We need a mobile pallet wrapper: a battery robot on wheels that drives round a standing pallet and winds stretch film on it. The buyer is a rental firm. It hires them out to warehouses by the week, to people who get five minutes of training, and they come back scraped, kicked and bumped. Plan on 500 a year. It's a mid-price product, so cost counts, but a breakdown at a customer's hurts more than a slightly dearer part.

It has to wrap 800 x 1,200 and 1,000 x 1,200 mm pallets, loaded up to 2.1 m above the floor, with the film starting within 100 mm of the floor. Nothing gets fixed to the site or programmed: put it beside the pallet and press start. There's 2 m of clear floor round the pallet. Film comes 500 mm wide on a 76.2 mm (3 inch) core, up to 250 mm across and 20 kg. A metre off the roll should cover at least 2.5 m of load, and the film mustn't pull on the load with more than 100 N. It runs at 60 m/min where people walk about and 90 m/min in a fenced lane. At 60, if it touches someone, it has to stop before anything stiff reaches them. The film lift mustn't trap feet.

Between pallets one person walks it along. We want 4 hours of wrapping on a charge, then full again in a 10 hour night from an ordinary socket, with a standard C13 lead. Floors are level, dry concrete with joints and sills up to 10 mm. For delivery it must fit a bay 2.0 x 1.5 m and 2.6 m high, weigh under 450 kg with film, and be picked up from the side by forklift. The forks are 100 x 35 mm and close up to 280 mm between centres.

The designer's answer:

**What the pallet, the lane and the people ask for**

The film web must travel from under 100 mm to over 2.1 m while the cart follows a rectangle it has never seen. I take 400 kg for the load cases. The mass budget is 340 kg, but a sum of the pieces comes nearer 380, plus 20 kg of film. Three cases size most of the machine: film pulling at the top of the mast, an emergency stop at 60 m/min, and the steering being let go at full lock.

**Why the film hangs behind the axle**

The web has to come almost to the floor, so the film carriage can't stand over a chassis. Hung on the side towards the load it would meet the pallet's corners, which pass about 90 mm from the flank. So the mast stands at the tail and the carriage hangs behind it.

The price is balance. The centre of gravity is estimated 125 mm ahead of the rear axle and 0.7 m up with the carriage raised. That holds the nose down with 400 x 9.81 x 0.125 = 490 N m. Film pulling 85 N at 2.15 m takes 183 of it. Five 20 mm steel plates over the kingpin, 48 kg, buy this margin, and acceleration is limited to 0.5 m/s2. A brake stop in reverse with the carriage up would take 400 x 2.6 x 0.7 = 728 N m, and could lift the nose until the mast's heel meets the floor. A reverse speed and carriage height that prevent this have to be worked out before release.

**Following a pallet without a steering motor**

A scanner and a steering motor would follow any outline, but they add cost and need setting up. A wheel that leans on the load needs neither. The sprung front pair turns on a kingpin, and an arm on the same bracket carries a 290 mm air-tyred wheel, 338 mm ahead of the kingpin and 700 mm beside it. Straight ahead the spring pulls about 530 N on a 57 mm lever, or 30 N m. The feeler so presses with 30 / 0.338 = 89 N.

If someone lets go at left lock, the spring frees about 46 J. An 80 J shock absorber takes it over 24 mm before the right-hand stop. That spares the stop, not a person in the arm's way: a hand lever must slacken the spring before the tiller can fold down, and no cycle may start with it slack, or the cart runs straight on past the corner. The linkage is still to be worked out.

The feeler goes over centre at atan(338 / 700) = 26 degrees right, short of the 40 degree lock. A sensor that faces the lever's eccentric hub therefore stops the cycle if the steering stays beyond 25 degrees.

For walking, a bowed tiller folds down 60 degrees. It has two drive buttons, and a belly pad and button that cut the drive.

**Driving and stopping 400 kg**

Rolling takes about 400 x 9.81 x 0.02 = 78 N and the film up to 85 N. The 400 W transaxle gives 29 N m, or 232 N at the 250 mm wheels. Accelerating adds 200 N, inside the 84 N m peak (670 N).

Driving the front wheels instead would fail with this weight at the tail. They carry about 810 N, less 230 N while accelerating and 183 / 0.605 = 300 N with the film pulling at the top. Even at a friction of 0.7 they then grip with 200 N, where 363 N is needed.

A polypropylene band, 5 x 100 mm, bows out ahead and trips a switch at either end. The spring brake slows the cart at 2.6 m/s2. From 60 m/min that takes 1 / 5.2 = 0.19 m plus about 0.08 m of delay, 0.27 m in all. The band's nose stands 0.29 m ahead of the tiller, the first stiff thing on the centre line. From 90 m/min the braking alone takes 0.43 m, so that speed needs the link for a fenced lane.

**Lifting the web to 2.4 m**

The carriage travels 1,852 mm. A 20 mm screw, 2 m long, would whip at about 520 rpm, while a 10 mm lead needs 710 rpm for 119 mm/s. An 08B chain has no such limit. Carriage and roll, about 71 kg, need 700 N, and the worm gear motor gives 850 N. Its self-locking worm is the brake. An inertia reel catches the trolley if the chain lets go.

Four acetal rollers run in two channels welded inside a 3 mm folded mast. Even with all 71 kg at the roll's axis, 288 mm behind the chain, each carries 71 x 9.81 x 0.288 / 0.26 / 2 = 390 N.

Under the carriage a 5 mm aluminium plate hangs 12 mm below the base. With the base's outline it would leave up to 90 mm of a full roll, which comes down to 51 mm, free to land on a foot, so it reaches at least 3 mm past the roll. Lifted or tilted, it trips at least one of three switches and stops the way down.

**Stretching film without dragging the load**

Braking the roll alone would make the load do the stretching. Instead two 70 mm rubber-covered rollers are belted 20 to 60 teeth, so the second runs three times as fast. At 480 rpm it delivers 106 m/min, above the top travel speed. The slow roller returns a third of the torque through the belt, so 5.4 N m covers 5.4 / (0.035 x 2/3) = 230 N of stretching force.

A sprung dancer sets the motor's speed and keeps the film between about 20 and 85 N. The gate swings 75 degrees, so film is laid across the rollers instead of threaded between them.

**Current, leads and stops**

Two 12 V, 110 Ah gel batteries sit between the fork pockets. The 15 A charger has a C14 inlet behind the left door. Mushroom, belly switches and bumper switches cut the contactor and close the brake. The reverse button bridges belly and bumper, so the cart can back off.

Carriage leads run in an energy chain inside the mast. The tiller's lead runs in its tube, with a loop at the kingpin.

**What 500 a year does to the shapes**

Frames are laser-cut, bent and welded S235, with S355 for nose plate, kingpin, steering lever and carriage base. That needs no tooling and suits later changes. Large covers are vacuum formed in 3 or 4 mm ABS with drafted sides, then trimmed. Injection tools are kept for pieces that need bosses or sharp detail: keypad pod, tiller head, screw caps, lens and mast cap. The mast cap's tool is large for 500 shots a year. Pins, housings and adaptors are turned.

Transaxle, gear motors, wheels, chain, belts, bearings, charger, controller and switches are bought.

**Building it and getting back in**

The chassis is welded first. The mast is built complete with trolley and chain, then bolted to the rear wall with six M10. Transaxle, steering, bumper and carriage follow, then batteries, electrics and covers, and last tiller, feeler, the mast's cladding, light and keypad, and film. The mast's top unbolts, so the trolley lifts out for new rollers. Screws hold the covers, and magnets hold the doors.

**Against the brief**

- Pallet sizes and following with no setup: to be tested. The 90 mm at corners is an estimate.
- Load height: met, the roll's top reaches 2,391 mm in use. Film start: the roll comes down to 63 mm in use, but stretched film grows narrower, so to be tested. With the carriage up its cover reaches 2,530 mm, so low ceilings need care.
- 2 m lane: 1.26 m on the straights; corners to be tested.
- Film roll: met. It's drawn 500 mm wide on a 76.2 mm core. The nearest idler stays at least 147 mm from its axis, even as the gate swings, against a radius of 125, and the carriage base yields at 3.5 kN, against 200 N.
- Film yield: 3 m per metre by the belt ratio; slip to be tested.
- Pull on the load: 85 N expected, to be tested.
- Speeds: 60 m/min met. With the fenced-lane link 115 rpm x pi x 0.25 m gives 90.3 m/min, which a squashed tyre can use up, so the stronger transaxle must also turn faster, and 90 is to be tested.
- Stop on contact: missed at the sides. The feeler's arm and wheel on the right, and a full film roll with the safety plate under it on the left, stand out past the band and trip nothing. Straight ahead 0.27 m against 0.29 m, to be tested. That leaves 20 mm for the push that trips a switch; if it takes more, the band's nose must come further forward. It needs tyre friction of about 0.55, and the band's last 150 mm before its clamps is too stiff to trip. A safety laser scanner at the front must stop the cart before contact over its full width, roll, plate and feeler included, except while someone walks ahead of it at the tiller. It's dear, and its field beside the load and a place where neither tiller nor feeler arm blocks its view have to be worked out.
- Feet under the lift: to be tested. The plate covers the whole roll from below. A foot that lifts its edge there by 12 mm tilts it on two of its studs, and pushes a switch in by at least 12 x 106 / 283 = 4.5 mm.
- Walking it along: one person can, but until the hand lever slackens the steering spring the hands hold it, 30 N m / 0.75 m = 40 N straight ahead; to be tested.
- 4 hours: to be tested. 550 W x 4 h is 2.2 of 2.64 kWh, and gel batteries give less at this rate. Their maker must confirm 550 x 4 / 24 = 92 Ah over 4 hours, or larger ones and a larger well are needed.
- Overnight charge: 110 / 15 = 7.3 h before the slow last part, so 10 h is to be tested; a longer charge calls for a stronger charger. The C13 lead fits.
- 10 mm sills: missed from a standstill. The tub clears them by 7 mm, but the rear wheels would need 3,100 N x 49 mm = 152 N m against a peak of 84, so they take a run-up, to be tested. The transaxle needs a peak well above 152 N m, with a controller, fuse, contactor and isolator to suit. Even 152 N m takes 60 x 152 / 84 = 109 A, more than any of these is rated for, so all of them grow, and their sizes and the room for them have to be worked out. The carriage must be raised for travel, as its plate comes down to 8 mm.
- Bay: met, 1.78 x 1.32 m and 2.32 m high with the carriage down.
- Mass: about 400 kg, to be weighed.
- Forks: the pockets fit, 134 x 44 mm clear and 324 mm apart. The centre of gravity lies only 18 mm inside the rear pocket's edge, which is just over the edge of a fork in the pocket's middle, so the lift is to be tested, with the film off. It can't topple off: the pockets are closed tubes, and their 9 mm of play lets it tip by atan(9 / 324) = 1.6 degrees. The forks must come from the left, as the feeler stands before the front pocket on the right.
- Hard use: to be tested. Five minutes of training: to be tested with newcomers. Price: not costed.

I have still to draw three changes: the lever that slackens the steering spring, the scanner and the stronger transaxle; the model below lacks them. All hold up its release, the transaxle for the brief's sills and the other two because someone could be hurt.

design.py (build123d, millimetres) builds the pieces and their assembly, and ends with product, the parts list, where each made piece names the folder of its shop programs. Its other words: bodies: what moves as one, the first standing still; joins: how the copies of a body hold; joints: a tree, each at 0 in the pose drawn; stops: copies that meet at the end of a range; couples: gears, screws, belts and cables; followers: pushed along until they touch; rolls: how it runs on the floor; springs: their two ends; cables: drawn only; order: each copy with the way it comes from, and how far; show: about six seconds of the product at work; along: threaded on before the wire is fixed; yearly: how many are made in a year; spec: the ratings, loads, sizes and flows of such a product; drives: what moves each axis; tools: tool points with their payload. Part 1 of 6:

FILE: design.py
"""Mobile pallet wrapping robot. x points to the rear, y to its right (the load's side), the rear axle is at x = 0."""
import functools
import math

from build123d import *


# ---------------------------------------------------------------- drawing aids
BOTH = (-1, 1)  # left, right
CLEAR = {3: 3.4, 4: 4.5, 5: 5.5, 6: 6.6, 8: 9, 10: 11, 12: 13.5}  # clearance holes; a tapped hole is drawn at its thread's size
UP, DOWN, FORE, AFT, LEFT, RIGHT = (0, 0, 1), (0, 0, -1), (-1, 0, 0), (1, 0, 0), (0, -1, 0), (0, 1, 0)
BASE = (Align.CENTER, Align.CENTER, Align.MIN)
CUT, KEEP = Mode.SUBTRACT, Mode.INTERSECT
EDGE_BREAK = 0.3  # on the cut edges of large pieces that a hand meets; they are brushed, being too large to tumble


def sin(degrees):
    return math.sin(math.radians(degrees))


def cos(degrees):
    return math.cos(math.radians(degrees))


def tan(degrees):
    return math.tan(math.radians(degrees))


def polar(radius, angle, about=(0, 0)):
    return (about[0] + radius * cos(angle), about[1] + radius * sin(angle))


def plan(z):
    """Sketch plane (x, y); it extrudes upward."""
    return Plane.XY.offset(z)


def flank(y):
    """Sketch plane (x, z); it extrudes to the left."""
    return Plane.XZ.offset(-y)


def across(x):
    """Sketch plane (y, z); it extrudes to the rear."""
    return Plane.YZ.offset(x)


def facing(point, way, x_dir=None):
    """The place at a point whose z axis points that way."""
    return Plane(point, x_dir=x_dir, z_dir=way).location


def outline(corners, plane=Plane.XY):
    """A sketch through corners (u, v), or (u, v, radius) where rounded."""
    if sum(a[0] * b[1] - a[1] * b[0] for a, b in zip(corners, [*corners[1:], corners[0]])) < 0:
        corners = corners[::-1]
    with BuildSketch(plane) as sketch:
        Polygon(*[c[:2] for c in corners], align=None)
        for u, v, *radius in corners:
            if radius and radius[0] > 0:
                fillet(sketch.vertices().sort_by_distance((u, v, 0))[0], radius[0])
    return sketch.sketch


def oblong(u0, u1, v0, v1, radius=0):
    return [(u0, v0, radius), (u1, v0, radius), (u1, v1, radius), (u0, v1, radius)]


def mirrored(half, axis=1):
    """Corners of a symmetric outline from those of one half; axis is the coordinate that changes sign."""
    return [*half, *[(*c[:axis], -c[axis], *c[axis + 1:]) for c in half[::-1] if c[axis]]]


def inset(corners, distance, closed=True):
    """Corners moved to the left of their path (inward, if it runs anticlockwise), with their radii."""
    out = []
    for k, corner in enumerate(corners):
        here = Vector(corner[:2])
        before, after = here - Vector(corners[k - 1][:2]), Vector(corners[(k + 1) % len(corners)][:2]) - here
        before, after = (before if closed or k else after).normalized(), (after if closed or k < len(corners) - 1 else before).normalized()
        point = here + Vector(0, 0, 1).cross(before + after) * (distance / (1 + before.dot(after)))
        radius = corner[2] - distance * math.copysign(1, before.cross(after).Z) if corner[2:] and corner[2] else 0
        out.append((point.X, point.Y, radius))
    return out


def folded(path, thickness, plane=Plane.XY, radius=None):
    """The section of a bent sheet: path is one face of it, and the metal lies to its left. The inside radius is one thickness, unless it is given."""
    face = [tuple(path[0])]
    for a, b, c in zip(path, path[1:], path[2:]):
        turns_left = (b[0] - a[0]) * (c[1] - b[1]) > (b[1] - a[1]) * (c[0] - b[0])
        face.append((*b, (radius or thickness) + thickness * turns_left))
    face.append(tuple(path[-1]))
    return outline(face + inset(face, thickness, closed=False)[::-1], plane)


def block(xs, ys, zs, mode=Mode.ADD):
    """Feature: a box between two values on each axis."""
    with Locations((sum(xs) / 2, sum(ys) / 2, sum(zs) / 2)):
        Box(abs(xs[1] - xs[0]), abs(ys[1] - ys[0]), abs(zs[1] - zs[0]), mode=mode)


def bosses(diameter, points, way, length, mode=Mode.ADD):
    """Feature: a cylinder from each point, that way."""
    with Locations(*[facing(point, way) for point in points]):
        Cylinder(diameter / 2, length, align=BASE, mode=mode)


def holes(diameter, points, way, depth):
    """Feature: a hole from each point, that way."""
    bosses(diameter, points, way, depth, CUT)


def blind_holes(diameter, points, way, depth, point_angle=140):
    """Feature: a drilled hole with its point."""
    holes(diameter, points, way, depth)
    with Locations(*[facing(Vector(point) + Vector(way) * depth, way) for point in points]):
        Cone(diameter / 2, 0, diameter / 2 / tan(point_angle / 2), align=BASE, mode=CUT)


def turned(profile, at=Plane.XY, mode=Mode.ADD):
    """Feature: a profile of (radius, height) revolved about the z axis of a plane."""
    revolve(outline(profile, Plane(at.origin, x_dir=at.x_dir, z_dir=-at.y_dir)), axis=Axis(at.origin, at.z_dir), mode=mode)


def beyond(point, way):
    """Feature: takes off all that lies that way of a point."""
    split(bisect_by=Plane(point, z_dir=way), keep=Keep.BOTTOM)


def blended(corners, blends, closed):
    """Control points of a line through corners: straight between them and rounded over each one's blend; None flows through."""
    count, line = len(corners), []
    for k, corner in enumerate(corners):
        if not closed and k in (0, count - 1):
            line += [corner] if k == 0 else [(line[-1] + corner) / 2, corner]
            continue
        ends = []
        for other in (k - 1, (k + 1) % count):
            way = corners[other] - corner
            share = 0.5 if blends[k] is None else min(blends[k] / way.length, 0.42)
            ends.append(corner + way * share)
        flows = blends[k] is None and blends[k - 1] is None
        line += [ends[0]] if not line else [] if flows else [(line[-1] + ends[0]) / 2, ends[0]]
        line += [corner, ends[1]]
    if closed and not (blends[0] is None and blends[-1] is None):
        line += [(line[-1] + line[0]) / 2, line[0]]
    return line


def sculpted(net, along, up, wall=0, closed=False, back=None):
    """A smooth solid over a net of corners, in rows; along and up are the blends of its columns and rows. With wall, the room inside it.
    Closed rows are rings, shut by flat faces below and above; an open net is shut by the plane back, in which its border lies."""
    rows = [blended([Vector(p) for p in row], along, closed) for row in net]
    grid = [list(row) for row in zip(*[blended(list(column), up, False) for column in zip(*rows)])]
    high, wide = len(grid) - 1, len(grid[0]) - 1
    if wall:
        cell = {(i, j): (grid[i + 1][j + 1] - grid[i][j]).cross(grid[i][j + 1] - grid[i + 1][j]).normalized() for i in range(high) for j in range(wide)}
        for i in range(high + 1):
            for j in range(wide + 1):
                near = [cell[key] for key in ((a, b % wide if closed else b) for a in (i - 1, i) for b in (j - 1, j)) if key in cell]
                way = sum(near, Vector()).normalized()
                if (i == 0) if closed else (i in (0, high) or j in (0, wide)):  # the border stays in its plane
                    square = Vector(UP) if closed else back.z_dir
                    way = (way - square * way.dot(square)).normalized()
                grid[i][j] += way * (wall * len(near) / sum(way.dot(n) for n in near))
    faces = [Face.make_bezier_surface([row[j:j + 3] for row in grid[i:i + 3]]) for i in range(0, high, 2) for j in range(0, wide, 2)]
    borders = [grid[0], grid[-1]] if closed else [grid[0] + [row[-1] for row in grid[1:]] + grid[-1][-2::-1] + [row[0] for row in grid[-2::-1]]]
    faces += [Face(Wire([Edge.make_bezier(*line[k:k + 3]) for k in range(0, len(line) - 1, 2)])) for line in borders]
    return Solid(Shell(faces))


def dish(corners, floor, depth, slope, wall=0, blend=0):
    """The room of a dent: corners on the plane of its floor, and sides that lean out by slope, rounded into the floor by blend. With wall, the dent's back."""
    foot = inset(corners, -wall * tan((90 - slope) / 2))
    mouth = inset(foot, -(depth + wall) * tan(slope))
    room = Solid.make_loft([outline(foot, floor.offset(-wall)).wire(), outline(mouth, floor.offset(depth)).wire()], ruled=True)
    return room.fillet(blend + wall, room.faces().sort_by(Axis(floor.origin, floor.z_dir))[0].edges()) if blend else room


def creases(part):
    """The edges at which two faces meet at an angle."""
    faces = {}
    for face in part.faces():
        for edge in face.edges():
            faces.setdefault(edge, []).append(face.normal_at(edge @ 0.5))
    return ShapeList(edge for edge, normals in faces.items() if normals[0].get_angle(normals[-1]) > 10)


def break_edges(part, thickness, holes_over=math.inf):
    """Chamfers the outline and the cut-outs of a sheet on both its faces; holes up to that size, and the corners across the sheet."""
    chamfer([edge for edge in creases(part) if (edge.length > math.pi * holes_over if edge.is_closed else abs(edge.length - thickness) > 1e-4)], EDGE_BREAK)


# ---------------------------------------------------------------- standard parts
FLATS = {3: 5.5, 4: 7, 5: 8, 6: 10, 8: 13, 10: 16, 12: 18}


def hexagon(flats, z0, z1, mode=Mode.ADD):
    """Feature: a hexagon on the z axis."""
    with BuildSketch(plan(z0)) as sketch:
        RegularPolygon(flats / 2, 6, major_radius=False)
    extrude(sketch.sketch, amount=z1 - z0, mode=mode)


def shank(d, length):
    return [(0, -length), (d / 2 - 0.6, -length), (d / 2, 0.6 - length)]


@functools.cache
def hex_bolt(d, length):  # ISO 4017
    with BuildPart() as bolt:
        turned([*shank(d, length), (d / 2, 0), (0, 0)])
        hexagon(FLATS[d], 0, {5: 3.5, 6: 4, 8: 5.3, 10: 6.4}[d])
    return bolt.part


@functools.cache
def button_screw(d, length):  # ISO 7380
    head, high = {3: 5.7, 4: 7.6, 5: 9.5, 6: 10.5, 8: 14, 10: 17.5}[d] / 2, 0.55 * d
    with BuildPart() as screw:
        turned([*shank(d, length), (d / 2, 0), (head, 0), (head, 0.15 * high), (0.8 * head, 0.6 * high), (0.42 * head, high), (0, high)])
        hexagon(0.6 * d, 0.4 * high, high, CUT)
    return screw.part


@functools.cache
def cap_screw(d, length):  # ISO 4762
    head = {3: 5.5, 4: 7, 5: 8.5, 6: 10, 8: 13, 10: 16}[d] / 2
    with BuildPart() as screw:
        turned([*shank(d, length), (d / 2, 0), (head, 0), (head, 0.9 * d), (head - 0.1 * d, d), (0, d)])
        hexagon(0.8 * d, 0.45 * d, d, CUT)
    return screw.part


@functools.cache
def sunk_screw(d, length):  # ISO 10642
    with BuildPart() as screw:
        turned([*shank(d, length), (d / 2, -0.62 * d), (1.12 * d, 0), (0, 0)])
        hexagon(0.6 * d, -0.4 * d, 0, CUT)
    return screw.part


@functools.cache
def tapping_screw(d, length):
    with BuildPart() as screw:
        turned([(0, -length), (0.1 * d, -length), (d / 2, 0.8 * d - length), (d / 2, 0), (0.95 * d, 0), (0.95 * d, 0.48 * d), (0.64 * d, 0.83 * d), (0, 0.83 * d)])
    return screw.part


@functools.cache
def set_screw(d, length):  # ISO 4026
    with BuildPart() as screw:
        turned([*shank(d, length), (d / 2, 0), (0, 0)])
        hexagon(d / 2, -0.39 * d, 0, CUT)
    return screw.part


@functools.cache
def nut(d, high, flats=None):
    with BuildPart() as hexagon_nut:
        hexagon(flats or FLATS[d], 0, high)
        holes(d, [(0, 0, 0)], UP, high)
    return hexagon_nut.part


@functools.cache
def lock_nut(d):  # ISO 7040, with a nylon insert
    steel, high = {5: (4.7, 6.2), 6: (5.2, 7)}[d]
    with BuildPart() as stiff_nut:
        hexagon(FLATS[d], 0, steel)
        turned([(0, steel), (0.47 * FLATS[d], steel), (0.4 * FLATS[d], high), (0, high)])
        holes(d, [(0, 0, 0)], UP, high)
    return stiff_nut.part


RIVET_HOLE, RIVET_HEAD = {4: 6.1, 5: 7.1}, {4: 0.8, 5: 1}  # covers lie on the heads of rivet nuts


@functools.cache
def rivet_nut(d):  # flat head; drawn swollen into its hole, without the collar that folds behind the sheet
    head, neck, length, threaded = {4: (9, 4.4, 10, 4.5), 5: (10, 5.4, 12, 6)}[d]
    r = RIVET_HOLE[d] / 2
    with BuildPart() as blind_nut:
        turned([(d / 2, -length), (r - 0.5, -length), (r - 0.1, 0.4 - length), (r - 0.1, -4), (r, -3), (r, 0), (head / 2, 0), (head / 2, RIVET_HEAD[d]), (neck / 2, RIVET_HEAD[d]), (neck / 2, threaded - length), (d / 2, threaded - length)])
    return blind_nut.part


STUD_FLANGE = (7.5, 0.8)


@functools.cache
def weld_stud():  # ISO 13918 PT, M6 x 12; its flange stands on z = 0
    with BuildPart() as pin:
        add(threaded_stud(6, 12))
        bosses(STUD_FLANGE[0], [(0, 0, 0)], UP, STUD_FLANGE[1])
    return pin.part


@functools.cache
def threaded_stud(d, length):  # it stands on z = 0
    with BuildPart() as pin:
        turned([(0, 0), (d / 2, 0), (d / 2, length - 0.48), (d / 2 - 0.45, length), (0, length)])
    return pin.part


@functools.cache
def ring(bore, outside, high):
    """A washer, spacer, sleeve or bearing ring; also a coil spring at its fitted length."""
    with BuildPart() as plain:
        turned(oblong(bore / 2, outside / 2, 0, high))
    return plain.part


@functools.cache
def disc(diameter, high):
    with BuildPart() as plain:
        turned(oblong(0, diameter / 2, 0, high))
    return plain.part


def inner_ring(bore, outside, width):
    return ring(bore, round(bore + 0.32 * (outside - bore), 1), width)


def outer_ring(bore, outside, width):
    return ring(round(bore + 0.32 * (outside - bore), 1) + 0.6, outside, width)


@functools.cache
def flanged_bush(bore=12, outside=14, length=12, flange=20):  # composite; its flange lies on z = 0
    with BuildPart() as bush:
        turned([(bore / 2 + 0.03, 1 - length), (outside / 2, 1 - length), (outside / 2, 0), (flange / 2, 0), (flange / 2, 1), (bore / 2 + 0.03, 1)])
    return bush.part


@functools.cache
def parallel_key(width, high, length):  # DIN 6885 A
    with BuildPart() as key:
        with BuildSketch():
            SlotOverall(length, width)
        extrude(amount=high)
    return key.part


@functools.cache
def standoff(d, length, stud=0):  # hexagon, with a tapped hole above, and a stud or another one below
    with BuildPart() as post:
        hexagon(FLATS[d], 0, length)
        if stud:
            bosses(d, [(0, 0, 0)], DOWN, stud)
        else:
            holes(d, [(0, 0, 0)], UP, 2.5 * d)
        holes(d, [(0, 0, length)], DOWN, 2.5 * d)
    return post.part


@functools.cache
def buffer(diameter, high, thread, stud):  # rubber, on a stud
    with BuildPart() as rubber:
        turned([(0, -stud), (thread / 2, -stud), (thread / 2, 0), (diameter / 2, 0), (diameter / 2, high, 2), (0, high)])
    return rubber.part


@functools.cache
def tapped_buffer(diameter, high, thread, deep):  # rubber, on a threaded insert
    with BuildPart() as rubber:
        turned([(0, deep), (thread / 2, deep), (thread / 2, 0), (diameter / 2, 0), (diameter / 2, high, 2), (0, high)])
    return rubber.part


SENSOR_LENGTH, SWITCH_BARREL, SWITCH_PLUNGER = 50, 32, 36  # all have an M12 x 1 barrel, whose face lies on z = 0


@functools.cache
def make_sensor():
    with BuildPart() as sensor:
        turned([(0, 0), (6, 0), (6, SENSOR_LENGTH - 8), (4.5, SENSOR_LENGTH - 8), (4.5, SENSOR_LENGTH), (0, SENSOR_LENGTH)])
    return sensor.part


@functools.cache
def make_plunger_switch():
    with BuildPart() as switch:
        turned([(3.05, 0), (6, 0), (6, SWITCH_BARREL), (10, SWITCH_BARREL), (10, SWITCH_BARREL + 22), (0, SWITCH_BARREL + 22), (0, SWITCH_PLUNGER + 2), (3.05, SWITCH_PLUNGER + 2)])
    return switch.part


@functools.cache
def make_switch_plunger():
    with BuildPart() as plunger:
        turned([(0, 0), (3, 0, 1), (3, SWITCH_PLUNGER), (0, SWITCH_PLUNGER)])
    return plunger.part


@functools.cache
def push_button(thread, bezel, rise, depth):
    """A panel button; its bezel sits on z = 0."""
    with BuildPart() as button:
        turned([(0, -depth), (thread / 2 - 1, -depth), (thread / 2 - 1, -14), (thread / 2, -14), (thread / 2, 0), (bezel / 2, 0), (bezel / 2, rise - 1.5, 0.8), (bezel / 2 - 3, rise - 1.5), (bezel / 2 - 3.5, rise), (0, rise)])
    return button.part


@functools.cache
def grommet(hole, sheet):  # rubber; its groove begins at z = 0, over the barb that is pushed through
    r, lip = hole / 2, 2
    with BuildPart() as rubber:
        turned([(r - lip, -lip), (r - 0.5, -lip), (r + 0.8, 0), (r, 0), (r, sheet), (r + lip, sheet), (r + lip, sheet + lip), (r - lip, sheet + lip)])
    return rubber.part


@functools.cache
def panel_grommet(hole, bore, flange, sheet):  # rubber; the sheet's face lies on z = 0
    with BuildPart() as rubber:
        turned([(bore / 2, 2), (flange / 2, 2, 0.8), (flange / 2, 0), (hole / 2, 0), (hole / 2, -sheet), (flange / 2, -sheet), (flange / 2, -sheet - 2, 0.8), (bore / 2, -sheet - 2)])
    return rubber.part


GROOVE = 1.5  # depth of the grooves that keep the springs' hooks


def between(start, end, pins=None):
    """The place of a spring that reaches from one point to another; its hooks go round pins that point that way."""
    way = Vector(end) - Vector(start)
    return facing(start, way, pins and Vector(pins).cross(way))


def hooked(spring, start, end, pins):
    """The ends of a tension spring: the wire of its hooks, in the grooves of two pins with these axes and diameters."""
    way, (first, second) = (Vector(end) - Vector(start)).normalized(), [pin / 2 - GROOVE + spring[0] / 2 for pin in pins]
    return Vector(start) - way * first, Vector(end) + way * second


def coil(spring, ends):
    """A coil spring (wire, outside, active coils, free length) as it is fitted."""
    return ring(spring[1] - 2 * spring[0], spring[1], round((Vector(ends[1]) - Vector(ends[0])).length, 2))


def hooked_coil(spring, ends):
    """A tension spring as it is fitted, its hooks in the xz plane."""
    wire, mean, length = spring[0], spring[1] - spring[0], round((Vector(ends[1]) - Vector(ends[0])).length, 2)
    with BuildPart() as tension:
        turned(oblong((mean - wire) / 2, (mean + wire) / 2, 0.8 * mean, length - 0.8 * mean))
        with Locations(*[facing((0, 0, z), RIGHT) for z in (mean / 2, length - mean / 2)]):
            Torus(mean / 2, wire / 2)
        block((-mean, mean), (-mean, mean), (0, length), KEEP)
    return tension.part


# ---------------------------------------------------------------- hood
COVER_WALL = 4  # formed ABS
PANEL_RIM = 112  # the red panels begin this far from the middle
PANEL_BACK = flank(-95)
SCOOP = Plane((-526, -214, 632), x_dir=(0.85, -0.53, 0), z_dir=(-0.53, -0.85, 0.17))  # floor of the scoop in each front corner
HAUNCH = Plane((48, -300, 655), x_dir=(1, 0.03, 0), z_dir=(0.03, -1, 0.24))  # upper rear flank
CAP_SIZE, CAP_DENT, CAP_PITCH = (34, 88), 5, 56  # the caps that hide the panels' screws, their dents, and the screws' spacing
CAP_PEG, CAP_HEIGHT, CAP_GROMMET = 8.6, 6.5, (12, 8, 16)  # a peg in a grommet holds the cap: its hole, bore and flange
CAP_SEATS = [Plane(face.offset(-CAP_DENT).location * Rotation(0, 0, lean)) for face, lean in ((SCOOP, -13), (HAUNCH, 16))]
PANEL_EDGE = [(-730, 424), (-628, 424, 12), (-622, 314), (-202, 326), (-188, 420, 30), (70, 490), (84, 510, 12), (150, 510), (150, 820), (-730, 820)]


def on(face, x, z):
    """The point of a plane at x and z."""
    o, n = face.origin, face.z_dir
    return (x, o.Y - (n.X * (x - o.X) + n.Z * (z - o.Z)) / n.Y, z)


PANEL_NET = [  # rows from below; columns: nose, front crease, two for the arch, scoop's end, main crease, waist, haunch, rear crease, back
    [(-718, -95, 268), (-700, -95, 268), (-668, -95, 268), (-648, -95, 268), (-625, -95, 268), (-600, -95, 268), (-290, -95, 268), (-200, -95, 268), (90, -95, 268), (112, -95, 268)],
    [(-726, -95, 286), (-700, -149, 290), (-647, -235, 290), (-619, -283, 290), (-618, -299, 290), (-603, -313, 290), (-290, -313, 290), (-200, -306, 290), (70, -300, 290), (116, -95, 286)],
    [(-692, -95, 440), (-664, -150, 440), (-592, -226, 460), (-566, -261, 452), (-555, -284, 452), (-530, -312, 452), (-225, -323, 455), (-150, -319, 455), (96, -316, 492), (122, -95, 492)],
    [(-686, -95, 462), (-657, -151, 462), (-591, -229, 478), (-558, -266, 484), (-531, -289, 495), (-509, -310, 500), (-200, -323, 520), (-130, -323, 515), (104, -319, 545), (124, -95, 545)],
    [(-677, -95, 488), (-648, -151, 488), (-578, -226, 524), (-540, -262, 542), (-500, -292, 558), (-480, -307, 566), (-180, -319, 575), on(HAUNCH, -60, 580), on(HAUNCH, 112, 592), (125, -95, 592)],
    [(-671, -95, 504), on(SCOOP, -642, 504), on(SCOOP, -560, 538), on(SCOOP, -518, 556), on(SCOOP, -474, 576), (-466, -304, 592), (-172, -313, 602), on(HAUNCH, -58, 604), on(HAUNCH, 108, 612), (122, -95, 612)],
    [(-601, -95, 680), on(SCOOP, -580, 684), on(SCOOP, -505, 696), on(SCOOP, -460, 702), on(SCOOP, -414, 706), (-400, -280, 702), (-160, -288, 708), on(HAUNCH, -50, 712), on(HAUNCH, 86, 716), (100, -95, 716)],
    [(-582, -95, 704), (-556, -152, 706), (-490, -186, 717), (-446, -206, 723), (-400, -226, 730), (-378, -248, 733), (-150, -256, 753), (-45, -258, 763), (62, -260, 773), (84, -95, 770)],
    [(-566, -95, 711), (-545, -95, 714), (-490, -95, 724), (-450, -95, 730), (-405, -95, 737), (-378, -95, 741), (-150, -95, 763), (-45, -95, 773), (55, -95, 783), (70, -95, 783)]]
PANEL_BLENDS = (0, 9, 14, 10, 9, 11, 60, 50, 16, 0), (0, 12, 12, 10, 9, 8, 22, 24, 0)


@functools.cache
def panel_body(wall=0):
    with BuildPart() as body:
        add(sculpted(PANEL_NET, *PANEL_BLENDS, wall, back=PANEL_BACK))
        for seat in CAP_SEATS:
            add(dish(oblong(-CAP_SIZE[0] / 2 - 1, CAP_SIZE[0] / 2 + 1, -CAP_SIZE[1] / 2 - 1, CAP_SIZE[1] / 2 + 1, 9), seat, CAP_DENT + 2, 60, wall), mode=CUT)
            fillet(body.edges(Select.NEW), 10 - wall)
    return body.part


def panel_screws(seat):
    return [seat.from_local_coords((0, way * CAP_PITCH / 2, 0)) for way in BOTH]


@functools.cache
def make_left_panel():
    with BuildPart() as panel:
        add(panel_body())
        add(panel_body(COVER_WALL), mode=CUT)
        extrude(outline(PANEL_EDGE, flank(-PANEL_RIM)), amount=250, mode=KEEP)
        for seat in CAP_SEATS:
            holes(CLEAR[5], panel_screws(seat), -seat.z_dir, COVER_WALL + 1)
            holes(CAP_GROMMET[2] + 1, [seat.origin], -seat.z_dir, COVER_WALL + 1)
    return panel.part


def make_right_panel():
    with BuildPart() as panel:
        add(mirror(make_left_panel(), Plane.XZ, mode=Mode.PRIVATE))
    return panel.part


@functools.cache
def screw_cap_body(wall=0):
    w, h = CAP_SIZE[0] / 2 - wall, CAP_SIZE[1] / 2 - wall
    with BuildPart() as body:
        extrude(outline(oblong(-w, w, -h, h, 8 - wall)), amount=CAP_HEIGHT - wall, taper=8)
        fillet(body.faces().sort_by(Axis.Z)[-1].edges(), 2.6 - wall)
    return body.part


def make_screw_cap():
    with BuildPart() as cap:
        add(screw_cap_body())
        add(screw_cap_body(2), mode=CUT)
        peg, tip = CAP_PEG / 2, -COVER_WALL - 8
        turned([(2.7, tip), (peg - 0.7, tip), (peg, tip + 2.5), (peg + 0.15, CAP_HEIGHT - 2), (2.5, CAP_HEIGHT - 2)])  # hollow peg
    return cap.part


HOOD_FOOT, HOOD_WALL, TRAY_FLOOR = 297, 3, 738
TRAY_SCREWS = [(x, way * 40, TRAY_FLOOR) for x in (-345, -85) for way in BOTH]
HOOD_NET = [mirrored(row) for row in [  # rings from the foot to the tray's floor, each from the nose round the left side to the back
    [(-780, 0, 280), (-750, -112, 280), (-738, -134, 280), (-668, -246, 280), (-596, -332, 280), (-450, -290, 280), (-300, -280, 280), (-140, -280, 280), (150, -270, 280), (156, 0, 280)],
    [(-726, 0, 428), (-707, -108, 429), (-698, -130, 429), (-640, -214, 430), (-578, -282, 424), (-450, -262, 440), (-300, -255, 460), (-140, -255, 480), (134, -240, 520), (138, 0, 520)],
    [(-713, 0, 456), (-690, -106, 452), (-654, -122, 436), (-606, -184, 436), (-550, -246, 432), (-448, -240, 470), (-300, -240, 520), (-140, -240, 550), (122, -225, 600), (124, 0, 600)],
    [(-624, 0, 684), (-590, -108, 686), (-562, -124, 684), (-520, -152, 690), (-485, -168, 700), (-440, -180, 710), (-300, -188, 728), (-140, -188, 745), (80, -180, 766), (86, 0, 770)],
    [(-586, 0, 752), (-556, -84, 745), (-535, -102, 747), (-500, -116, 756), (-465, -123, 765), (-420, -128, 775), (-285, -132, 795), (-150, -132, 806), (42, -130, 813), (46, 0, 817)],
    [(-456, 0, 787), (-444, -40, 786), (-428, -60, 787), (-404, -80, 788), (-378, -93, 790), (-345, -102, 793), (-270, -106, 800), (-150, -106, 808), (-14, -106, 814), (-12, 0, 817)],
    [(-436, 0, TRAY_FLOOR), (-426, -34, TRAY_FLOOR), (-412, -52, TRAY_FLOOR), (-392, -69, TRAY_FLOOR), (-370, -80, TRAY_FLOOR), (-341, -88, TRAY_FLOOR), (-270, -91, TRAY_FLOOR), (-150, -91, TRAY_FLOOR), (-32, -90, TRAY_FLOOR), (-30, 0, TRAY_FLOOR)],
    [(-404, 0, TRAY_FLOOR), (-398, -22, TRAY_FLOOR), (-388, -35, TRAY_FLOOR), (-374, -47, TRAY_FLOOR), (-358, -54, TRAY_FLOOR), (-336, -59, TRAY_FLOOR), (-270, -61, TRAY_FLOOR), (-150, -61, TRAY_FLOOR), (-62, -60, TRAY_FLOOR), (-60, 0, TRAY_FLOOR)]]]
HOOD_BLENDS = (None, 10, 10, None, None, None, None, None, 24, 40, 24, None, None, None, None, None, 10, 10), (0, 9, 9, 50, 30, 14, 12, 0)
HOOD_HALF = PANEL_RIM - 3
HOOD_EDGE = mirrored([(-800, -330), (-611, -330), (-609, -236, 11), (-675, -152), (-697, -HOOD_HALF, 11), (-550, -HOOD_HALF, 11), (-500, -136), (-458, -151), (-400, -159), (-300, -163), (-220, -166), (-140, -164), (55, -155), (59, -HOOD_HALF, 11), (104, -HOOD_HALF)])


@functools.cache
def hood_body(wall=0):
    return sculpted(HOOD_NET, *HOOD_BLENDS, wall, closed=True)


def make_hood():
    with BuildPart() as hood:
        add(hood_body())
        add(hood_body(HOOD_WALL), mode=CUT)
        extrude(outline(HOOD_EDGE, plan(HOOD_FOOT)), amount=600, mode=KEEP)
        holes(CLEAR[5], TRAY_SCREWS, DOWN, HOOD_WALL + 1)
    return hood.part


# ---------------------------------------------------------------- rim and lower covers
RIM_TOP, RIM_SKIRT, RIM_ARCH, RIM_END = 296, 216, (216, 266), -569  # the arch's half width and height let the steering swing
RIM_LINE = [(-792, 0), (-784, -84), (-756, -162), (-714, -238), (-654, -310), (-566, -352), (-480, -362), (-440, -290), (-436, 0)]
RIM_NET = [[(x, y, z) for x, y, _ in inset(mirrored(RIM_LINE), inward)] for inward, z in ((-3, 200), (1, 272), (17, RIM_TOP), (37, RIM_TOP))]
RIM_BLENDS = (None,) * 6 + (14,) * 5 + (None,) * 5, (0, 8, 8, 0)
RIM_OPENING = mirrored([(-545, -254), (-608, -246, 30), (-668, -160, 60), (-708, -70, 60)])
RIM_SCREWS = [(x, way * y) for x, y in ((-720, 95), (-600, 268)) for way in BOTH]


@functools.cache
def rim_body(wall=0):
    return sculpted(RIM_NET, *RIM_BLENDS, wall, closed=True)


def make_nose_rim():
    with BuildPart() as rim:
        add(rim_body())
        add(rim_body(COVER_WALL), mode=CUT)
        block((-820, RIM_END), (-370, 370), (RIM_SKIRT, RIM_TOP + 1), KEEP)
        block((-820, -680), (-RIM_ARCH[0], RIM_ARCH[0]), (RIM_SKIRT - 1, RIM_ARCH[1]), CUT)
        extrude(outline(RIM_OPENING, plan(RIM_TOP - 10)), amount=20, mode=CUT)
        holes(CLEAR[6], [(*p, RIM_TOP) for p in RIM_SCREWS], DOWN, COVER_WALL)
    return rim.part


RAIL_OUT = 280  # the side covers lie on the chassis' rails
COVER_SEAT = RAIL_OUT + COVER_WALL
SIDE_NET = [  # rows across the moulding from its outer foot; columns from the front, round the door, up the rear corner
    [(-606, -270, 226), (-585, -270, 226), (-210, -270, 226), (35, -270, 170), (158, -270, 178), (179, -270, 335), (166, -270, 486), (148, -270, 504), (136, -270, 514)],
    [(-604, -270, 240), (-585, -351, 236), (-210, -351, 236), (40, -349, 180), (152, -346, 186), (172, -345, 335), (159, -342, 478), (142, -328, 496), (128, -270, 511)],
    [(-604, -270, 264), (-585, -351, 264), (-210, -351, 264), (42, -351, 268), (112, -351, 296), (130, -351, 385), (139, -348, 472), (130, -332, 497), (120, -270, 509)],
    [(-604, -270, 290), (-585, -333, 296), (-210, -334, 312), (54, -337, 320), (94, -337, 342), (108, -337, 392), (113, -338, 462), (106, -327, 496), (104, -270, 506)],
    [(-606, -270, 304), (-585, -270, 302), (-210, -270, 318), (52, -270, 326), (89, -270, 346), (102, -270, 393), (107, -270, 460), (99, -270, 490), (97, -270, 499)]]
SIDE_BLENDS = (0, 12, 100, 6, 6, 6, 6, 30, 26, 60, 16, 14, 0), (0, 12, 10, 6, 14, 0)
WHEEL_ARCH, SIDE_FOOT = 135, 260
SIDE_EDGE = [(-567, SIDE_FOOT), (0, SIDE_FOOT), (0, 170), (150, 170), (176, 230), (180, 335), (168, 486), (150, 504), (94, 500), (60, 480), (-175, 425), (-215, 345, 12), (-567, 345)]
FINGER_DENT, FINGER_FLOOR = (-68, -54, 2, 16), -322  # under the door: its mouth and floor along x, and the floor's y
INLET_AT, INLET_WINDOW = (-45, 385), (66, 48)  # charger inlet behind the left door, main switch behind the right
DOOR_SCREWS, SIDE_SCREW = [(-135, 375), (50, 420)], (-520, 326)


@functools.cache
def side_body(wall=0):
    """The moulding on its flat flange."""
    net = [[Vector(p) for p in row] for row in SIDE_NET]
    net.insert(3, [a + (b - a) * 0.35 for a, b in zip(*net[2:4])])
    net = [[*row[:3], *[row[2] + (row[3] - row[2]) * ((x - row[2].X) / (row[3].X - row[2].X)) for x in FINGER_DENT], *row[3:]] for row in net]
    net[4][4:6] = [(p.X, FINGER_FLOOR, p.Z) for p in net[4][4:6]]
    with BuildPart() as body:
        add(sculpted(net, *SIDE_BLENDS, wall, back=flank(-270)))
        block((-640, 230), (wall - COVER_SEAT, -260), (130, 550))
    return body.part


@functools.cache
def make_left_side_cover():
    with BuildPart() as cover:
        add(side_body())
        add(side_body(COVER_WALL), mode=CUT)
        extrude(side_trim(), amount=90, mode=KEEP)
        holes(CLEAR[6], [(x, -RAIL_OUT, z) for x, z in (*DOOR_SCREWS, SIDE_SCREW)], LEFT, COVER_WALL)
    return cover.part


def side_trim():
    with BuildSketch(flank(-RAIL_OUT)) as trim:
        add(outline(SIDE_EDGE))
        with Locations((0, REAR_WHEEL_D / 2)):
            Circle(WHEEL_ARCH, mode=CUT)
        with Locations(INLET_AT):
            RectangleRounded(*INLET_WINDOW, 11, mode=CUT)
    return trim.sketch


def make_right_side_cover():
    with BuildPart() as cover:
        add(mirror(make_left_side_cover(), Plane.XZ, mode=Mode.PRIVATE))
    return cover.part


DOOR_OUT, DOOR_WALL, RIM_PLAY = 341, 3, 0.2  # a cut rim stays just off what it covers
DOOR_LINE = [(-194, 326), (56, 330), (95, 365), (102, 462), (70, 484), (-180, 416)]
DOOR_NET = [[(x, z, out - COVER_SEAT) for x, z, _ in inset(DOOR_LINE, inward)] for inward, out in ((-1, 276), (2, 329), (11, DOOR_OUT), (26, DOOR_OUT))]
DOOR_BLENDS = (12, 26, 26, 16, 16, 28), (0, 6, 6, 0)


@functools.cache
def door_body(wall=0, hand=1):
    """The door lies flat, its rim on z = 0; hand -1 is the right one."""
    net = [[(x, hand * y, z) for x, y, z in ring[::hand]] for ring in DOOR_NET]
    return sculpted(net, DOOR_BLENDS[0][::hand], DOOR_BLENDS[1], wall, closed=True)


def make_left_door(hand=1):
    with BuildPart() as door:
        add(door_body(0, hand))
        add(door_body(DOOR_WALL, hand), mode=CUT)
        beyond((0, 0, RIM_PLAY), DOWN)
    return door.part


def make_right_door():
    return make_left_door(hand=-1)


BACK_COVER, BACK_COVER_AT, BACK_COVER_SCREWS = (162, 310, 38), (196, 345), 200  # closes the back on each side of the mast
BACK_NET = [[(x, y, z) for x, y, _ in inset(oblong(-BACK_COVER[0] / 2, BACK_COVER[0] / 2, -BACK_COVER[1] / 2, BACK_COVER[1] / 2), inward)] for inward, z in ((-0.5, -8), (3, BACK_COVER[2]), (30, BACK_COVER[2]))]


@functools.cache
def back_cover_body(wall=0):
    return sculpted(BACK_NET, (20,) * 4, (0, 11, 0), wall, closed=True)


def make_back_cover():
    with BuildPart() as cover:
        add(back_cover_body())
        add(back_cover_body(DOOR_WALL), mode=CUT)
        beyond((0, 0, RIM_PLAY), DOWN)
        holes(CLEAR[6], [(0, way * BACK_COVER_SCREWS / 2, BACK_COVER[2]) for way in BOTH], DOWN, DOOR_WALL)
    return cover.part


# ---------------------------------------------------------------- mast cladding
MAST_FRONT, MAST_BACK, MAST_HALF = 128, 273, 110
CLAD_WALL, CLAD_END, CLAD_FOOT, CLAD_BEVEL, CLAD_SEAMS, CLAD_GAP = 3, 168, 1060, 1113, (1722, 1982), 4
CLAD_SIDE = -MAST_HALF - RIVET_HEAD[5] - CLAD_WALL
CLAD_LINE = [(98, CLAD_SIDE), (64, -38), (80, 50), (MAST_FRONT - RIVET_HEAD[5] - CLAD_WALL, 68)]  # corner, ridge, far corner, foot on the mast
CLAD_LIP, CLAD_WIDTH = 94, 208  # where its lip runs out on the mast, and where it is cut square
CLAD_TURN = math.degrees(math.atan2(CLAD_END - CLAD_LINE[-1][0], CLAD_LIP - CLAD_SIDE))
CLAD_AT = Plane((CLAD_END, CLAD_SIDE, 0), x_dir=(cos(CLAD_TURN), sin(CLAD_TURN), 0), z_dir=UP)  # its two edges lie on x = 0 of this frame
CLAD_SCREW_X, CLAD_SCREW_Y = 158, 83
CLAD_SCREWS = {"lower": (1090, 1560), "middle": (1766, 1903)}


@functools.cache
def cladding_body(z0, z1, wall=0):
    """A length of the cladding's section, closed beyond both ends; the lowest one draws in at its foot."""
    line = [CLAD_AT.to_local_coords(Vector(p)) for p in (*CLAD_LINE, (CLAD_LINE[-1][0], CLAD_LIP + 14))]
    line = [Vector(20, -20 * tan(CLAD_TURN)), *line, Vector(20, line[-1].Y + 12)]
    runout = [line[0].Y + (line[-1].Y - line[0].Y) * share for share in (0, 0.1, 0.4, 0.66, 0.8, 0.92, 1)]
    rows = [[(20, y, z0 - 70) for y in runout], [(p.X, p.Y, z0 - 16) for p in line], [(p.X, p.Y, z1 + 16) for p in line], [(20, y, z1 + 70) for y in runout]]
    if z0 == CLAD_FOOT:
        rows.insert(2, [(p.X, p.Y, CLAD_BEVEL) for p in line])
        rows[1][3] = (line[3].X + 14, line[3].Y - 44, z0 - 16)
    return sculpted([row[::-1] for row in rows], (0, 6, 3, 6, 6, 6, 0), (0, *[8] * (len(rows) - 2), 0), wall, back=across(20))


def cladding_holes(heights):
    sides = (((CLAD_SCREW_X, CLAD_SIDE - 1), RIGHT), ((CLAD_LINE[-1][0] - 1, CLAD_SCREW_Y), AFT))
    return [(CLAD_AT.to_local_coords(Vector(*point, z)), Vector(way).rotate(Axis.Z, -CLAD_TURN)) for z in heights for point, way in sides]


def cladding(z0, z1, screws):
    with BuildPart() as clad:
        add(cladding_body(z0, z1))
        add(cladding_body(z0, z1, CLAD_WALL), mode=CUT)
        block((-150, 0), (-20, CLAD_WIDTH), (z0, z1), KEEP)
        for point, way in cladding_holes(screws):
            holes(CLEAR[5], [point], way, CLAD_WALL + 2)
    return clad.part


LOWER_CLAD, MIDDLE_CLAD = (CLAD_FOOT, CLAD_SEAMS[0] - CLAD_GAP / 2), (CLAD_SEAMS[0] + CLAD_GAP / 2, CLAD_SEAMS[1] - CLAD_GAP / 2)


def make_lower_cladding():
    return cladding(*LOWER_CLAD, CLAD_SCREWS["lower"])


def make_middle_cladding():
    return cladding(*MIDDLE_CLAD, CLAD_SCREWS["middle"])


CROWN_TOP, CROWN_BACK, CROWN_WALL, CROWN_DRAFT = 2321, 280, 3.5, 0.55
CROWN_PROW, CROWN_CHIN, CROWN_CHEEK = (16, 90), 2138, (2125, 2193)  # the prow over the light; heights of its underside and of the sides' slanted edge
CROWN_CREASE = (14, 66)  # a narrow facet lies between it and the prow
CROWN_EDGE, CROWN_BLEND = 6, 2.5  # outside radii round the top and the prow's underside, and from that into the neck
CROWN_FOOT = CLAD_SEAMS[1] + CLAD_GAP / 2
CROWN_SCREWS = [(CLAD_SCREW_X, -1, 2040), (CLAD_SCREW_X, 1, 2200), (CLAD_SCREW_X, 1, 2280)]  # x, side, z


def cap_half(x):
    """Half the cap's width over the mast."""
    return MAST_HALF + RIVET_HEAD[5] + CROWN_WALL + (x - CLAD_SCREW_X + 5) * tan(CROWN_DRAFT)


CROWN_CORNER = (CLAD_LINE[0][0], -cap_half(CLAD_LINE[0][0]))
CROWN_RIDGE = tuple(a + (b - a) * 0.42 for a, b in zip(CROWN_CORNER, CROWN_CREASE))
CROWN_NECK = [(MAST_FRONT, CLAD_LINE[-1][1] + 1), CLAD_LINE[2], CROWN_RIDGE]  # under the prow, the cap goes on with the cladding's facets
CROWN_OPEN = MAST_FRONT - 0.5  # on the right it ends before the mast
CROWN_SLANT = (CROWN_CHEEK[1] - CROWN_CHEEK[0]) / (CROWN_BACK - CLAD_END)


def cap_window(start):
    """What a side wall leaves open behind that x, under its slanted edge."""
    return [(start, CROWN_FOOT), (start, CROWN_CHEEK[1] - (CROWN_BACK - start) * CROWN_SLANT), (CROWN_BACK, CROWN_CHEEK[1]), (CROWN_BACK, CROWN_FOOT)]


@functools.cache
def cap_body(wall=0):
    end, chin = CROWN_BACK + wall, Vector(-0.55, 0.35, -0.76).normalized()
    head = inset([(end, -cap_half(end)), (end, cap_half(end)), (MAST_FRONT - 6, cap_half(MAST_FRONT - 6), 12), (*CROWN_PROW, 9), (*CROWN_CREASE, 9), (*CROWN_CORNER, 9)], wall)
    foot, far, ridge = map(Vector, CROWN_NECK)
    behind, ahead = foot + (foot - far), ridge + (ridge - far) * 0.3
    neck = inset([(behind.X, behind.Y), (far.X, far.Y, 9), (ahead.X, ahead.Y)], wall, closed=False)
    with BuildPart() as hollow:  # under the prow
        extrude(outline([*neck, (-20, neck[-1][1]), (-20, 130), (neck[0][0], 130)], plan(CROWN_FOOT - 40)), amount=300)
        beyond(Vector(*CROWN_PROW, CROWN_CHIN) - chin * wall, -chin)
        fillet([e for e in hollow.edges(Select.LAST) if 0 < e.center().X < neck[0][0] - 1 and neck[-1][1] + 1 < e.center().Y < 100], CROWN_BLEND + wall)
    with BuildPart() as body:
        extrude(outline([(CROWN_BACK if x > CROWN_BACK - wall - 0.1 else x, y, r) for x, y, r in head], plan(CROWN_FOOT)), amount=CROWN_TOP - CROWN_FOOT + 5)
        beyond((CROWN_BACK, 0, CROWN_TOP - wall), (-sin(1), 0, cos(1)))
        add(hollow.part, mode=CUT)
        fillet([e for e in creases(body.part) if e.center().Z > CROWN_FOOT + 1 and min((e @ 0).X, (e @ 1).X) < neck[0][0] - 1], CROWN_EDGE - wall)
    return body.part


def make_mast_cap(drilled=True):
    with BuildPart() as cap:
        add(cap_body())
        add(cap_body(CROWN_WALL), mode=CUT)
        for side, start in zip(BOTH, (CLAD_END, CROWN_OPEN)):
            extrude(outline(cap_window(start), flank(0)), amount=-side * 130, mode=CUT)
        for x, side, z in CROWN_SCREWS if drilled else []:
            holes(CLEAR[5], [(x, side * (MAST_HALF - 1), z)], (0, side, 0), 8)
    return cap.part


POD_DEPTH, POD_FLOOR, POD_WALL = 73, 58, 3  # the pod lies flat; its x and y are the robot's x and z
POD_AT = flank(-MAST_HALF)
POD_FOOT = [(99, 1058), (279, 1088, 20), (279, 1380, 24), (99, 1422)]
POD_FACE = [(101, 1062), (277, 1092, 20), (277, 1372, 24), (101, 1399)]
POD_EDGE, POD_CORNER, POD_BEAD, POD_BLEND = 5, 6.5, 8, 2  # outside radii round the face, at the front corners, at the scoop's mouth, and at the floors of scoop and recess
POD_SCOOP, POD_SCOOP_DEPTH = [(17, 1166, 26), (100, 1158), (100, 1460), (17, 1460)], 7  # in its front wall; a bead stays standing along the cladding
POD_RECESS = [(130, 1124, 8), (256, 1132, 8), (256, 1340, 8), (130, 1358, 8)]
DISPLAYS, DISPLAY_SIZE = [(214, z) for z in (1306, 1260, 1214)], (42, 22)
KEYS, KEY_SIZE = [(160, z) for z in (1300, 1267, 1234, 1201)], 16
SMALL_KEYS, SMALL_KEY_D = [(x + way * 12, z - 22) for x, z in DISPLAYS for way in BOTH], 11
STOP_AT, START_AT, BUTTON_HOLE = (170, 1156), (230, 1156), 22.3
POD_SCREWS = [(186, 1338), (246, 1328), (200, 1138), (247, 1180)]  # under the overlay
KEY_BOARD_AT, KEY_BOARD_SIZE, KEY_BOARD_Z = (188, 1252), (106, 138), POD_FLOOR - POD_WALL - 9
KEY_PLUGS = {"lead": (-8, -56), "stop": (-42, -50), "start": (-45, -36)}  # on its underside
KEY_BOARD_HOLES = [(-46, -63), (-8, -38), (-46, 63), (-8, 31), (49, 31), (49, -60)]


@functools.cache
def pod_body(wall=0):
    with BuildPart() as body:
        add(Solid.make_loft([outline(inset(line, wall), plan(z)).wire() for line, z in ((POD_FOOT, 0), (POD_FACE, POD_DEPTH - wall))], ruled=True))
        floor = Plane((POD_FOOT[0][0] + POD_SCOOP_DEPTH, 0, 0), x_dir=(POD_FACE[0][0] - POD_FOOT[0][0], 0, POD_DEPTH), z_dir=(-POD_DEPTH, 0, POD_FACE[0][0] - POD_FOOT[0][0]))
        add(dish(POD_SCOOP, floor, POD_SCOOP_DEPTH + 1, 40, wall, POD_BLEND), mode=CUT)
        front = floor.offset(POD_SCOOP_DEPTH - wall)
        fillet([e for e in body.edges(Select.NEW) if all(abs(front.to_local_coords(e @ k).Z) < 0.5 for k in (0, 1))], POD_BEAD - wall)
        fillet([e for e in creases(body.part) if 1 < e.center().Z < POD_DEPTH - wall - 1], POD_CORNER - wall)
        add(dish(POD_RECESS, plan(POD_FLOOR), POD_DEPTH - POD_FLOOR + 1, 20, wall, POD_BLEND), mode=CUT)
        fillet(body.faces().sort_by(Axis.Z)[-1].edges(), POD_EDGE - wall)
    return body.part


def keypad_openings(plane, buttons):
    with BuildSketch(plane) as openings:
        with Locations(*DISPLAYS):
            RectangleRounded(DISPLAY_SIZE[0] + 1, DISPLAY_SIZE[1] + 1, 1)
        with Locations(*KEYS):
            RectangleRounded(KEY_SIZE + 1, KEY_SIZE + 1, 2)
        with Locations(*SMALL_KEYS):
            Circle(SMALL_KEY_D / 2 + 0.5)
        for point, diameter in zip((STOP_AT, START_AT), buttons):
            with Locations(point):
                Circle(diameter / 2)
    return openings.sketch


def pod_lap():
    """The room for the cladding under the pod's rim."""
    with BuildPart() as room:
        extrude(outline([(90, 1050), (CLAD_END + 2, 1050), (CLAD_END + 2, 1430), (90, 1430)]), amount=RIM_PLAY - CLAD_SIDE - MAST_HALF, taper=10)
    return room.part


def make_keypad_pod():
    with BuildPart() as pod:
        add(pod_body())
        add(pod_body(POD_WALL), mode=CUT)
        add(pod_lap(), mode=CUT)
        for x, y in KEY_BOARD_HOLES:  # bosses for the board
            top = POD_FLOOR - POD_WALL
            turned([(1.2, KEY_BOARD_Z), (3.2, KEY_BOARD_Z), (3.4, top), (1.15, top)], Plane((KEY_BOARD_AT[0] + x, KEY_BOARD_AT[1] + y, 0)))
            fillet(pod.edges(Select.LAST).filter_by(GeomType.CIRCLE).sort_by(SortBy.RADIUS)[-1], POD_WALL / 4)
        extrude(keypad_openings(plan(POD_FLOOR), (BUTTON_HOLE, BUTTON_HOLE)), amount=-POD_WALL, mode=CUT)
        with Locations(*[(*p, POD_FLOOR) for p in POD_SCREWS]):
            CounterSinkHole(CLEAR[4] / 2, 4.5, POD_WALL, 90)
    return pod.part


def make_keypad_overlay():
    with BuildPart() as overlay:
        extrude(outline(inset(POD_RECESS, POD_BLEND)), amount=0.5)
        extrude(keypad_openings(Plane.XY, (46, 29)), amount=0.5, mode=CUT)
    return overlay.part


LIGHT_SHEET = 2
LIGHT_SIDE = MAST_HALF + RIVET_HEAD[5] + LIGHT_SHEET
LIGHT_LINE = [(185, LIGHT_SIDE), (112, LIGHT_SIDE), (32, 92), (67, 59)]  # along the mast, out to the front, and the lit face
LIGHT_WEB, LIGHT_FACE = (1712, 2066), ((1700, 2120), (1660, 2084))  # heights of the web; of the face's outer and inner edge
LIGHT_WIDTH = (Vector(LIGHT_LINE[3]) - Vector(LIGHT_LINE[2])).length

LIGHT_AT = Plane((*LIGHT_LINE[2], 0), x_dir=Vector(LIGHT_LINE[3]) - Vector(LIGHT_LINE[2]), z_dir=(Vector(LIGHT_LINE[3]) - Vector(LIGHT_LINE[2])).cross(Vector(UP)))
LIGHT_SCREWS = [(165, LIGHT_SIDE, z) for z in (1760, 2020)]
LENS_LINE, LENS_HEIGHT, LENS_WALL = [(15, 1706, 4), (45, 1680, 4), (45, 2074, 4), (15, 2098, 4)], 12, 2
STRIP_AT, STRIP_LENGTH, LIGHT_LEAD = (30, 1895), 330, (30, 1726)


def make_light_carrier(brushed=True):
    with BuildPart() as carrier:
        extrude(folded(LIGHT_LINE, LIGHT_SHEET, plan(LIGHT_WEB[0])), amount=LIGHT_WEB[1] - LIGHT_WEB[0])
        (outer_low, outer_high), (inner_low, inner_high) = LIGHT_FACE
        extrude(outline([(10, outer_low - 4), (LIGHT_WIDTH, inner_low), (LIGHT_WIDTH, inner_high), (10, outer_high - 6)], LIGHT_AT), amount=-LIGHT_SHEET)
        holes(CLEAR[5], LIGHT_SCREWS, LEFT, LIGHT_SHEET)
        holes(7, [LIGHT_AT.from_local_coords(LIGHT_LEAD)], -LIGHT_AT.z_dir, LIGHT_SHEET)
        if brushed:
            break_edges(carrier.part, LIGHT_SHEET)
    return carrier.part


@functools.cache
def lens_body(wall=0):
    with BuildPart() as body:
        extrude(outline(inset(LENS_LINE, wall)), amount=LENS_HEIGHT - wall, taper=5)
        fillet(body.faces().sort_by(Axis.Z)[-1].edges(), 2.6 - wall)
    return body.part


def make_light_lens():
    with BuildPart() as lens:
        add(lens_body())
        add(lens_body(LENS_WALL), mode=CUT)
    return lens.part


# ---------------------------------------------------------------- chassis
HALF, FLOOR, DECK, TUB_SHEET = 350, 17, 258, 4
TUB_X, TUB_FLOOR_X, TUB_NOTCH = (-568, -128), -450, (-178, 262)  # the floor begins behind the front wheels, and is notched for the motor
FORK, FORK_X = (140, 50, 3, 5), (-498, -174)  # pockets: width, height, wall, corner
FORK_UNDER = DECK - FORK[1]
WELL = (FORK_X[0] + FORK[0] / 2, FORK_X[1] - FORK[0] / 2)  # the batteries stand between the pockets
BULKHEAD_X = (WELL[0] - 5 - TUB_SHEET, WELL[1] + 5)
BUMPER_NOTCH = (-533, 137)
REAR_WHEEL_D, FRONT_WHEEL_D = 250, 200
AXLE_Z, AXLE_TUBE = REAR_WHEEL_D / 2, 50
AXLE_BOLTS = [(way * 45, 150) for way in BOTH]
PLATE, THICK_PLATE, NOSE_SHEET = 6, 8, 10
RAIL_IN, WALL_X, NOSE_TOP = RAIL_OUT - PLATE, MAST_FRONT - PLATE, DECK + NOSE_SHEET
MOTOR_GAP = (-64, 80)  # the lift motor passes through wall and deck
MAST_BOLTS = [(way * 91, z) for way in BOTH for z in (100, 300, 470)]
STRAP_Y, STRAP_SCREW_X = 170.5, (WELL[0] - 12, WELL[1] + 12)
FRAME_SHEET, FRAME_X, FRAME_SCREW_Y = 3, (-490, -40), (-180, -135, 135, 180)
FRAME_FEET = [[(x + 24, y, z) for y in FRAME_SCREW_Y] for x, z in zip(FRAME_X, (NOSE_TOP, DECK))]
KINGPIN = (-630, 0)
DECK_PORT, NOSE_PORT = (40, (-68, 90, DECK)), (18, (-690, -50, DECK))  # cable holes: diameter and place
INLET_CUT, INLET_SCREWS, EARTH_AT = (27.5, 32), 40, (10, -RAIL_IN, 385)  # IEC 60320 C14 with a fuse drawer; its earth stud


def make_tub(brushed=True):
    with BuildPart() as tub:
        extrude(folded([(-HALF, DECK), (-HALF, FLOOR), (HALF, FLOOR), (HALF, DECK)], TUB_SHEET, across(TUB_X[0])), amount=TUB_X[1] - TUB_X[0])
        for x in FORK_X:
            block((x - FORK[0] / 2, x + FORK[0] / 2), (-HALF, HALF), (FORK_UNDER, DECK), CUT)
        block((TUB_X[0], TUB_FLOOR_X), (-HALF, HALF), (FLOOR, FLOOR + 2.5 * TUB_SHEET), CUT)
        block((TUB_X[0], BUMPER_NOTCH[0]), (-HALF, HALF), (FLOOR, BUMPER_NOTCH[1]), CUT)
        extrude(outline(oblong(TUB_NOTCH[0], 0, -TUB_NOTCH[1], TUB_NOTCH[1], 12), plan(FLOOR)), amount=TUB_SHEET, mode=CUT)
        if brushed:
            break_edges(tub.part, TUB_SHEET)
    return tub.part


def box_tube(width, height, wall, corner, plane):
    with BuildSketch(plane) as section:
        RectangleRounded(width, height, corner)
        RectangleRounded(width - 2 * wall, height - 2 * wall, corner - wall, mode=CUT)
    return section.sketch


def make_fork_pocket():
    with BuildPart() as pocket:
        extrude(box_tube(*FORK, Plane.XZ), amount=HALF, both=True)
        break_edges(pocket.part, FORK[2])
    return pocket.part


def make_bulkhead(brushed=True):
    half, foot = HALF - TUB_SHEET, FLOOR + TUB_SHEET
    with BuildPart() as bulkhead:
        extrude(outline(mirrored([(half - 8, foot), (half, foot + 8), (half, FORK_UNDER)], 0), across(0)), amount=TUB_SHEET)
        if brushed:
            break_edges(bulkhead.part, TUB_SHEET)
    return bulkhead.part


def rail():
    pocket, foot = FORK_X[1] + FORK[0] / 2, FLOOR + TUB_SHEET
    front, slot = BULKHEAD_X[1] + TUB_SHEET, AXLE_TUBE / 2 + 0.5
    with BuildPart() as plate:
        extrude(outline([(front, foot), (-slot, foot, 5), (-slot, AXLE_Z + slot, slot - 0.5), (slot, AXLE_Z + slot, slot - 0.5), (slot, foot, 5), (80, foot), (WALL_X, 60), (WALL_X, 470),
                         (60, 470), (-160, 400, 10), (-160, DECK), (pocket, DECK), (pocket, FORK_UNDER), (front, FORK_UNDER)], flank(0)), amount=PLATE)
        holes(CLEAR[10], [(x, 0, z) for x, z in AXLE_BOLTS], LEFT, PLATE)
        holes(6, [(x, 0, z) for x, z in DOOR_SCREWS], LEFT, PLATE)
    return plate.part


def make_left_rail(brushed=True):
    x, z = INLET_AT
    with BuildPart() as plate:
        add(rail())
        with BuildSketch(flank(0)), Locations(INLET_AT):
            RectangleRounded(*INLET_CUT, 2)
        extrude(amount=PLATE, mode=CUT)
        holes(3, [(x + way * INLET_SCREWS / 2, 0, z) for way in BOTH], LEFT, PLATE)
        if brushed:
            break_edges(plate.part, PLATE)
    return plate.part


def make_right_rail(brushed=True):
    with BuildPart() as plate:
        add(rail())
        holes(BUTTON_HOLE, [(INLET_AT[0], 0, INLET_AT[1])], LEFT, PLATE)
        if brushed:
            break_edges(plate.part, PLATE)
    return plate.part
